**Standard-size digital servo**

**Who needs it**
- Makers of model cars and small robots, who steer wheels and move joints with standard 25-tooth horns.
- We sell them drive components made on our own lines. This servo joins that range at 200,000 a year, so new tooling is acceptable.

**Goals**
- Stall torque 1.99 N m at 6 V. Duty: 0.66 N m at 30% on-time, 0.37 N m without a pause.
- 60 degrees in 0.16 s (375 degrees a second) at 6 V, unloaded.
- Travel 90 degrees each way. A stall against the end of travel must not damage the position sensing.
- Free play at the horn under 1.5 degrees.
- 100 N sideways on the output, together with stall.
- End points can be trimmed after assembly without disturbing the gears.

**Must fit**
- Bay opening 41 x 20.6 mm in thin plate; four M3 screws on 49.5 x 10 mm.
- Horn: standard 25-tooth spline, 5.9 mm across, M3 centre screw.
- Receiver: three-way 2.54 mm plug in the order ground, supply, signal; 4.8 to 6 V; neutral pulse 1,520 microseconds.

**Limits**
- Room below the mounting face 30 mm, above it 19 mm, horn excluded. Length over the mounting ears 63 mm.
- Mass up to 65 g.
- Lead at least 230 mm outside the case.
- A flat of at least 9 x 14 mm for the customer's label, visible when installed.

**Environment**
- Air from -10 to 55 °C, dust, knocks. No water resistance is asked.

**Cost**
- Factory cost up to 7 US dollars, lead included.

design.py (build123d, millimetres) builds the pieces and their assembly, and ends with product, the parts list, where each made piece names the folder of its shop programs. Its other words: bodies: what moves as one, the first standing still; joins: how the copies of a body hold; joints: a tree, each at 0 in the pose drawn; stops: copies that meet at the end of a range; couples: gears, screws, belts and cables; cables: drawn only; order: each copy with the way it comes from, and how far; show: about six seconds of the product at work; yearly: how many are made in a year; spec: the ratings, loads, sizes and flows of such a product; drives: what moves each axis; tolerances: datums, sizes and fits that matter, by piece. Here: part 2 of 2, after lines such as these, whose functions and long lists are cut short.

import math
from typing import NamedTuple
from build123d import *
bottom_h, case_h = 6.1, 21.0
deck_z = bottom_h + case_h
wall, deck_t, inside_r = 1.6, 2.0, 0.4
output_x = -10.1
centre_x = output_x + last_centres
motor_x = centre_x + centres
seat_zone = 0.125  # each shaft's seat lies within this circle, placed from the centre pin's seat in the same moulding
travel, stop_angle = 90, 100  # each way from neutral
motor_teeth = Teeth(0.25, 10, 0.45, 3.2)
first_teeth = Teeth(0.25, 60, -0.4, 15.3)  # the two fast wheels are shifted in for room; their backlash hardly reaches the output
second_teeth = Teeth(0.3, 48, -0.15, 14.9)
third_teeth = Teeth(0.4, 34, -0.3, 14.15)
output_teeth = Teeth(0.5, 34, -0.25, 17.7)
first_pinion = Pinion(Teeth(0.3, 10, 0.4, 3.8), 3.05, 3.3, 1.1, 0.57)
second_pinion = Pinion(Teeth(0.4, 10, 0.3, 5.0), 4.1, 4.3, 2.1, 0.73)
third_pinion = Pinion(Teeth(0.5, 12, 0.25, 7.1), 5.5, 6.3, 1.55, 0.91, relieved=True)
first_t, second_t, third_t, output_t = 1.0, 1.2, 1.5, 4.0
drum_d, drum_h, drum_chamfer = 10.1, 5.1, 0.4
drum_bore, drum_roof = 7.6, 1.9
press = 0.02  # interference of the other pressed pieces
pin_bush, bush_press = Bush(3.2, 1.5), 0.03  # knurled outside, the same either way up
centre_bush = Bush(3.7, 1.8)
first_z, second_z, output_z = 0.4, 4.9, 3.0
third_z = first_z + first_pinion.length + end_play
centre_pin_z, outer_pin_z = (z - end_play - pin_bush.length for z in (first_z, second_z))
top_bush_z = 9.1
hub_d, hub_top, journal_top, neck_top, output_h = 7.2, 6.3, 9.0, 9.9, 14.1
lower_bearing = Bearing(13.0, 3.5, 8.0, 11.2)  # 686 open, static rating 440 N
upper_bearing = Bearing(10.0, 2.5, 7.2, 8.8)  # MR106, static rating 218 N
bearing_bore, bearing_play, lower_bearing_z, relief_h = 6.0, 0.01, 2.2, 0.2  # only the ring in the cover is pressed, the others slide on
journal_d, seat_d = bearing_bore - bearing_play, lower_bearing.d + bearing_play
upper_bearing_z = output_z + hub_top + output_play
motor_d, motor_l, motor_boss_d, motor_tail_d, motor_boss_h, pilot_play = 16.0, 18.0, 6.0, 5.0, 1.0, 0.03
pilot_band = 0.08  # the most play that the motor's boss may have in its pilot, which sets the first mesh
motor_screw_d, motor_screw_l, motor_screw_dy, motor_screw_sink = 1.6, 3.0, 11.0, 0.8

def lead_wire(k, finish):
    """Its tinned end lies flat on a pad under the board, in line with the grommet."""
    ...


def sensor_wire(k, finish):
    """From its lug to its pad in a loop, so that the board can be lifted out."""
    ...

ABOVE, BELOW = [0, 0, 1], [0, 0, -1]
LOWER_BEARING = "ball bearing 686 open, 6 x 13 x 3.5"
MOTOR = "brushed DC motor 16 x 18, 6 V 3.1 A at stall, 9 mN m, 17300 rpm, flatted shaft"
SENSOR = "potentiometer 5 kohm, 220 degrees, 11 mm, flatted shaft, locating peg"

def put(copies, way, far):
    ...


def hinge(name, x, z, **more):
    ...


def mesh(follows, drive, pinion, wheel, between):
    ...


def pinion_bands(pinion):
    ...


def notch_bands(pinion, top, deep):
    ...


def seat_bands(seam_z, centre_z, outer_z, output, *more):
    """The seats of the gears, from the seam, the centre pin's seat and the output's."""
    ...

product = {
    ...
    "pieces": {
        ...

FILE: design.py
        "Lower bearing outer ring": {"bought": LOWER_BEARING, "material": "bearing steel 100Cr6", "finish": "steel", "grams": 1.3},
        "Motor": {"bought": MOTOR, "material": "steel", "finish": "zinc steel", "grams": 12,
                  "threads": [{"male": False, "d": motor_screw_d, "pitch": 0.35, "from": [0, y, 0], "to": [0, y, -motor_screw_l]} for y in (-motor_screw_dy / 2, motor_screw_dy / 2)]},
        "Motor rotor": {"bought": MOTOR, "material": "steel", "finish": "steel", "grams": 5.5},
        "Heat pad": {"bought": "moulded heat-conducting silicone pad 10 x 16, 2 W/(m K), adhesive on the hollow side", "material": "silicone rubber",
                     "finish": "white rubber", "grams": 0.35},
        "Potentiometer": {"bought": SENSOR, "material": "PBT-GF30", "finish": "black plastic", "grams": 1.2},
        "Potentiometer shaft": {"bought": SENSOR, "material": "brass", "finish": "brass", "grams": 0.6},
        "Plug": {"bought": "JR servo plug, 3 sockets at 2.54, 3.5 A", "material": "PA6", "finish": "black plastic", "grams": 0.5},
    },
    "bodies": {
        "case": ["Middle case-1"],
        "output": ["Output gear-1", "Coupler-1", "Potentiometer shaft-1", "Lower bearing outer ring-1", "Bearing inner ring-1"],
        "gear 3": ["Third pinion-1", "Third wheel-1"],
        "gear 2": ["Second pinion-1", "Drum wheel-1"],
        "gear 1": ["First pinion-1", "First wheel-1"],
        "rotor": ["Motor rotor-1", "Motor pinion-1"],
    },
    "joins": [
        ["Label-1", "Top cover-1", "glue"],
        ["Pin bush-1", "Middle case-1", "press"], ["Pin bush-2", "Middle case-1", "press"],
        ["Pin bush-3", "Top cover-1", "press"], ["Centre bush-1", "Top cover-1", "press"],
        # The upper bearing stays in the cover; the other three rings slide on, and lie between shoulders
        ["Bearing outer ring-1", "Top cover-1", "press"],
        ["Potentiometer-1", "Middle case-1", "press"],
        ["Coupler-1", "Output gear-1", "press"], ["Coupler-1", "Potentiometer shaft-1", "clamp"],
        ["Third pinion-1", "Third wheel-1", "press"], ["Second pinion-1", "Drum wheel-1", "press"], ["First pinion-1", "First wheel-1", "press"],
        ["Motor pinion-1", "Motor rotor-1", "glue"],  # retaining compound keeps it down on the flat that drives it
        ["Heat pad-1", "Motor-1", "glue"], ["Heat pad-2", "Motor-1", "glue"],
        ["Control board-1", "Motor-1", "solder"],
    ],
    "joints": [
        # The range is the controller's; the stops lie 10 degrees beyond it, and the sensor's track runs 10 further
        hinge("output", output_x, output_z + hub_top, range=[-travel, travel]),
        hinge("gear 3", centre_x, third_z + third_pinion.length / 2),
        hinge("gear 2", motor_x, second_z + second_pinion.length / 2),
        hinge("gear 1", centre_x, first_z + first_pinion.length / 2),
        hinge("rotor", motor_x, -deck_t),
    ],
    "stops": [{"joint": "output", "at": at, "between": ["Output gear-1", "Top cover-1"]} for at in (-stop_angle, stop_angle)],
    "couples": [
        mesh("gear 3", "output", third_pinion.teeth, output_teeth, ["Third pinion-1", "Output gear-1"]),
        mesh("gear 2", "gear 3", second_pinion.teeth, third_teeth, ["Second pinion-1", "Third wheel-1"]),
        mesh("gear 1", "gear 2", first_pinion.teeth, second_teeth, ["First pinion-1", "Drum wheel-1"]),
        mesh("rotor", "gear 1", motor_teeth, first_teeth, ["Motor pinion-1", "First wheel-1"]),
    ],
    # 9 mN m x 277 x 0.8 gives 2 N m at stall, and 17,300 rpm / 277 is 375 degrees a second.
    # The rated torque is a third of stall, in intermittent duty (S3 30%): it puts 2 W into the motor, and without the heat pads the shut case sheds 50 K/W.
    "drives": [{"joint": "output", "by": ["Motor-1", "Motor rotor-1"], "rated": 0.66, "peak": 1.99, "speed": 375, "brake": False}],
    # Supply: 4.8 to 6 V, 3.1 A at stall, from the receiver through the plug and the red and black wires (22 AWG) to J1.
    # 3.3 V, 15 mA, from regulator U2, feeds controller U1, the potentiometer and the thermistor.
    # Motor: bridge Q1, Q2, Q5, Q6, through its two tags in the board. Potentiometer: three wires to the pads RV1, wiper to U1's converter.
    # Command pulse: white wire to J1, and through R1 to an interrupt input of U1. Beyond 90 degrees U1 cuts the drive
    # toward the stop and shorts the motor through the bridge to brake it. There is no holding brake or stop button; cutting the supply stops it.
    "cables": [
        lead_wire(-1, "black plastic"), lead_wire(0, "#d01c30 plastic"), lead_wire(1, "white plastic"),
        sensor_wire(-1, "black plastic"), sensor_wire(0, "yellow plastic"), sensor_wire(1, "red plastic"),
    ],
    "order": [
        put(["Middle case-1"], ABOVE, 0),
        put(["Pin bush-1", "Pin bush-2"], ABOVE, 10),
        put(["Potentiometer-1", "Potentiometer shaft-1"], BELOW, 32),
        put(["Sensor screw-1"], BELOW, 22),
        {"group": "gear 1", "steps": [{"put": ["First wheel-1"]}, put(["First pinion-1"], ABOVE, 5)]},
        {"put": ["@gear 1"], "path": [[0, 0, 0.75], [0, -20, 0]]},
        put(["Centre pin-1", "Outer pin-1"], ABOVE, 12),
        {"group": "motor", "steps": [{"put": ["Motor-1", "Motor rotor-1"]}, put(["Motor pinion-1"], ABOVE, 5),
                                     put(["Heat pad-1"], [0, 1, 0], 5), put(["Heat pad-2"], [0, -1, 0], 5)]},
        put(["@motor"], BELOW, 26),
        put([f"Motor screw, thread lock-{k}" for k in (1, 2)], ABOVE, 15),
        # The lead comes with its plug. It is threaded through the grommet and soldered to the board on the bench, as are the sensor's wires,
        # whose loops let the board lie beside the case. Motor and board come out again as one, after the two motor screws.
        put(["Control board-1"], BELOW, 8),
        put(["Grommet-1"], BELOW, 6),
        put(["Plug-1"], ABOVE, 8),
        {"group": "gear 2", "steps": [{"put": ["Drum wheel-1"]}, put(["Second pinion-1"], ABOVE, 5)]},
        put(["@gear 2"], ABOVE, 12),
        put(["Lower bearing inner ring-1", "Lower bearing outer ring-1"], ABOVE, 10),
        # The sensor is set to mid-track, its blade across the case, and the gear goes on with its lug toward the lead; the lead-ins turn the blade into line
        {"group": "output", "steps": [{"put": ["Output gear-1"]}, put(["Coupler-1"], BELOW, 8)]},
        put(["@output"], ABOVE, 12),
        {"group": "gear 3", "steps": [{"put": ["Third wheel-1"]}, put(["Third pinion-1"], BELOW, 5)]},
        put(["@gear 3"], ABOVE, 16),
        {"group": "top", "steps": [{"put": ["Top cover-1"]}, put(["Pin bush-3", "Centre bush-1"], BELOW, 14),
                                   put(["Bearing inner ring-1", "Bearing outer ring-1"], BELOW, 14)]},
        put(["@top"], ABOVE, 20),
        # The controller is programmed, and its neutral and end points are trimmed, through four pads under the board
        put(["Bottom cover-1"], BELOW, 8),
        put([f"Case screw-{k}" for k in (1, 2, 3, 4)], BELOW, 36),
        put(["Label-1"], ABOVE, 8),
    ],
    "show": [
        {"move": {"output": travel}, "seconds": 1.2}, {"move": {"output": -travel}, "seconds": 2},
        {"move": {"output": 45}, "seconds": 1.4}, {"move": {"output": -30}, "seconds": 0.9}, {"move": {"output": 0}, "seconds": 0.5},
    ],
    "tolerances": {
        "First pinion": pinion_bands(first_pinion), "Second pinion": pinion_bands(second_pinion), "Third pinion": pinion_bands(third_pinion),
        "Drum wheel": notch_bands(second_pinion, drum_h, drum_roof), "Third wheel": notch_bands(third_pinion, third_t, third_t),
        "Middle case": seat_bands(case_h, centre_pin_z + pin_bush.length / 2, outer_pin_z + pin_bush.length / 2,
                                  [output_x - journal_d / 2, 0, case_h + lower_bearing_z + lower_bearing.width / 2],
                                  {"at": [motor_x, 0, case_h - deck_t + motor_boss_h / 2], "size": [-pilot_play, pilot_band - pilot_play], "position": seat_zone}),
        "Top cover": seat_bands(0, top_bush_z + centre_bush.length / 2, top_bush_z + pin_bush.length / 2,
                                [output_x - (upper_bearing.d - press) / 2, 0, upper_bearing_z + upper_bearing.width / 2]),
    },
    "spec": {"grams": 56.3, "volts": 6, "celsius": [-10, 55], "mates": [["Output gear-1", "M3"]],
             "loads": [{"joint": "output", "newton_metres": 1.99},
                       {"on": "Output gear-1", "newtons": 100, "way": [0, 1, 0], "at": [output_x, 0, deck_z + output_z + output_h - 2]}]},
}
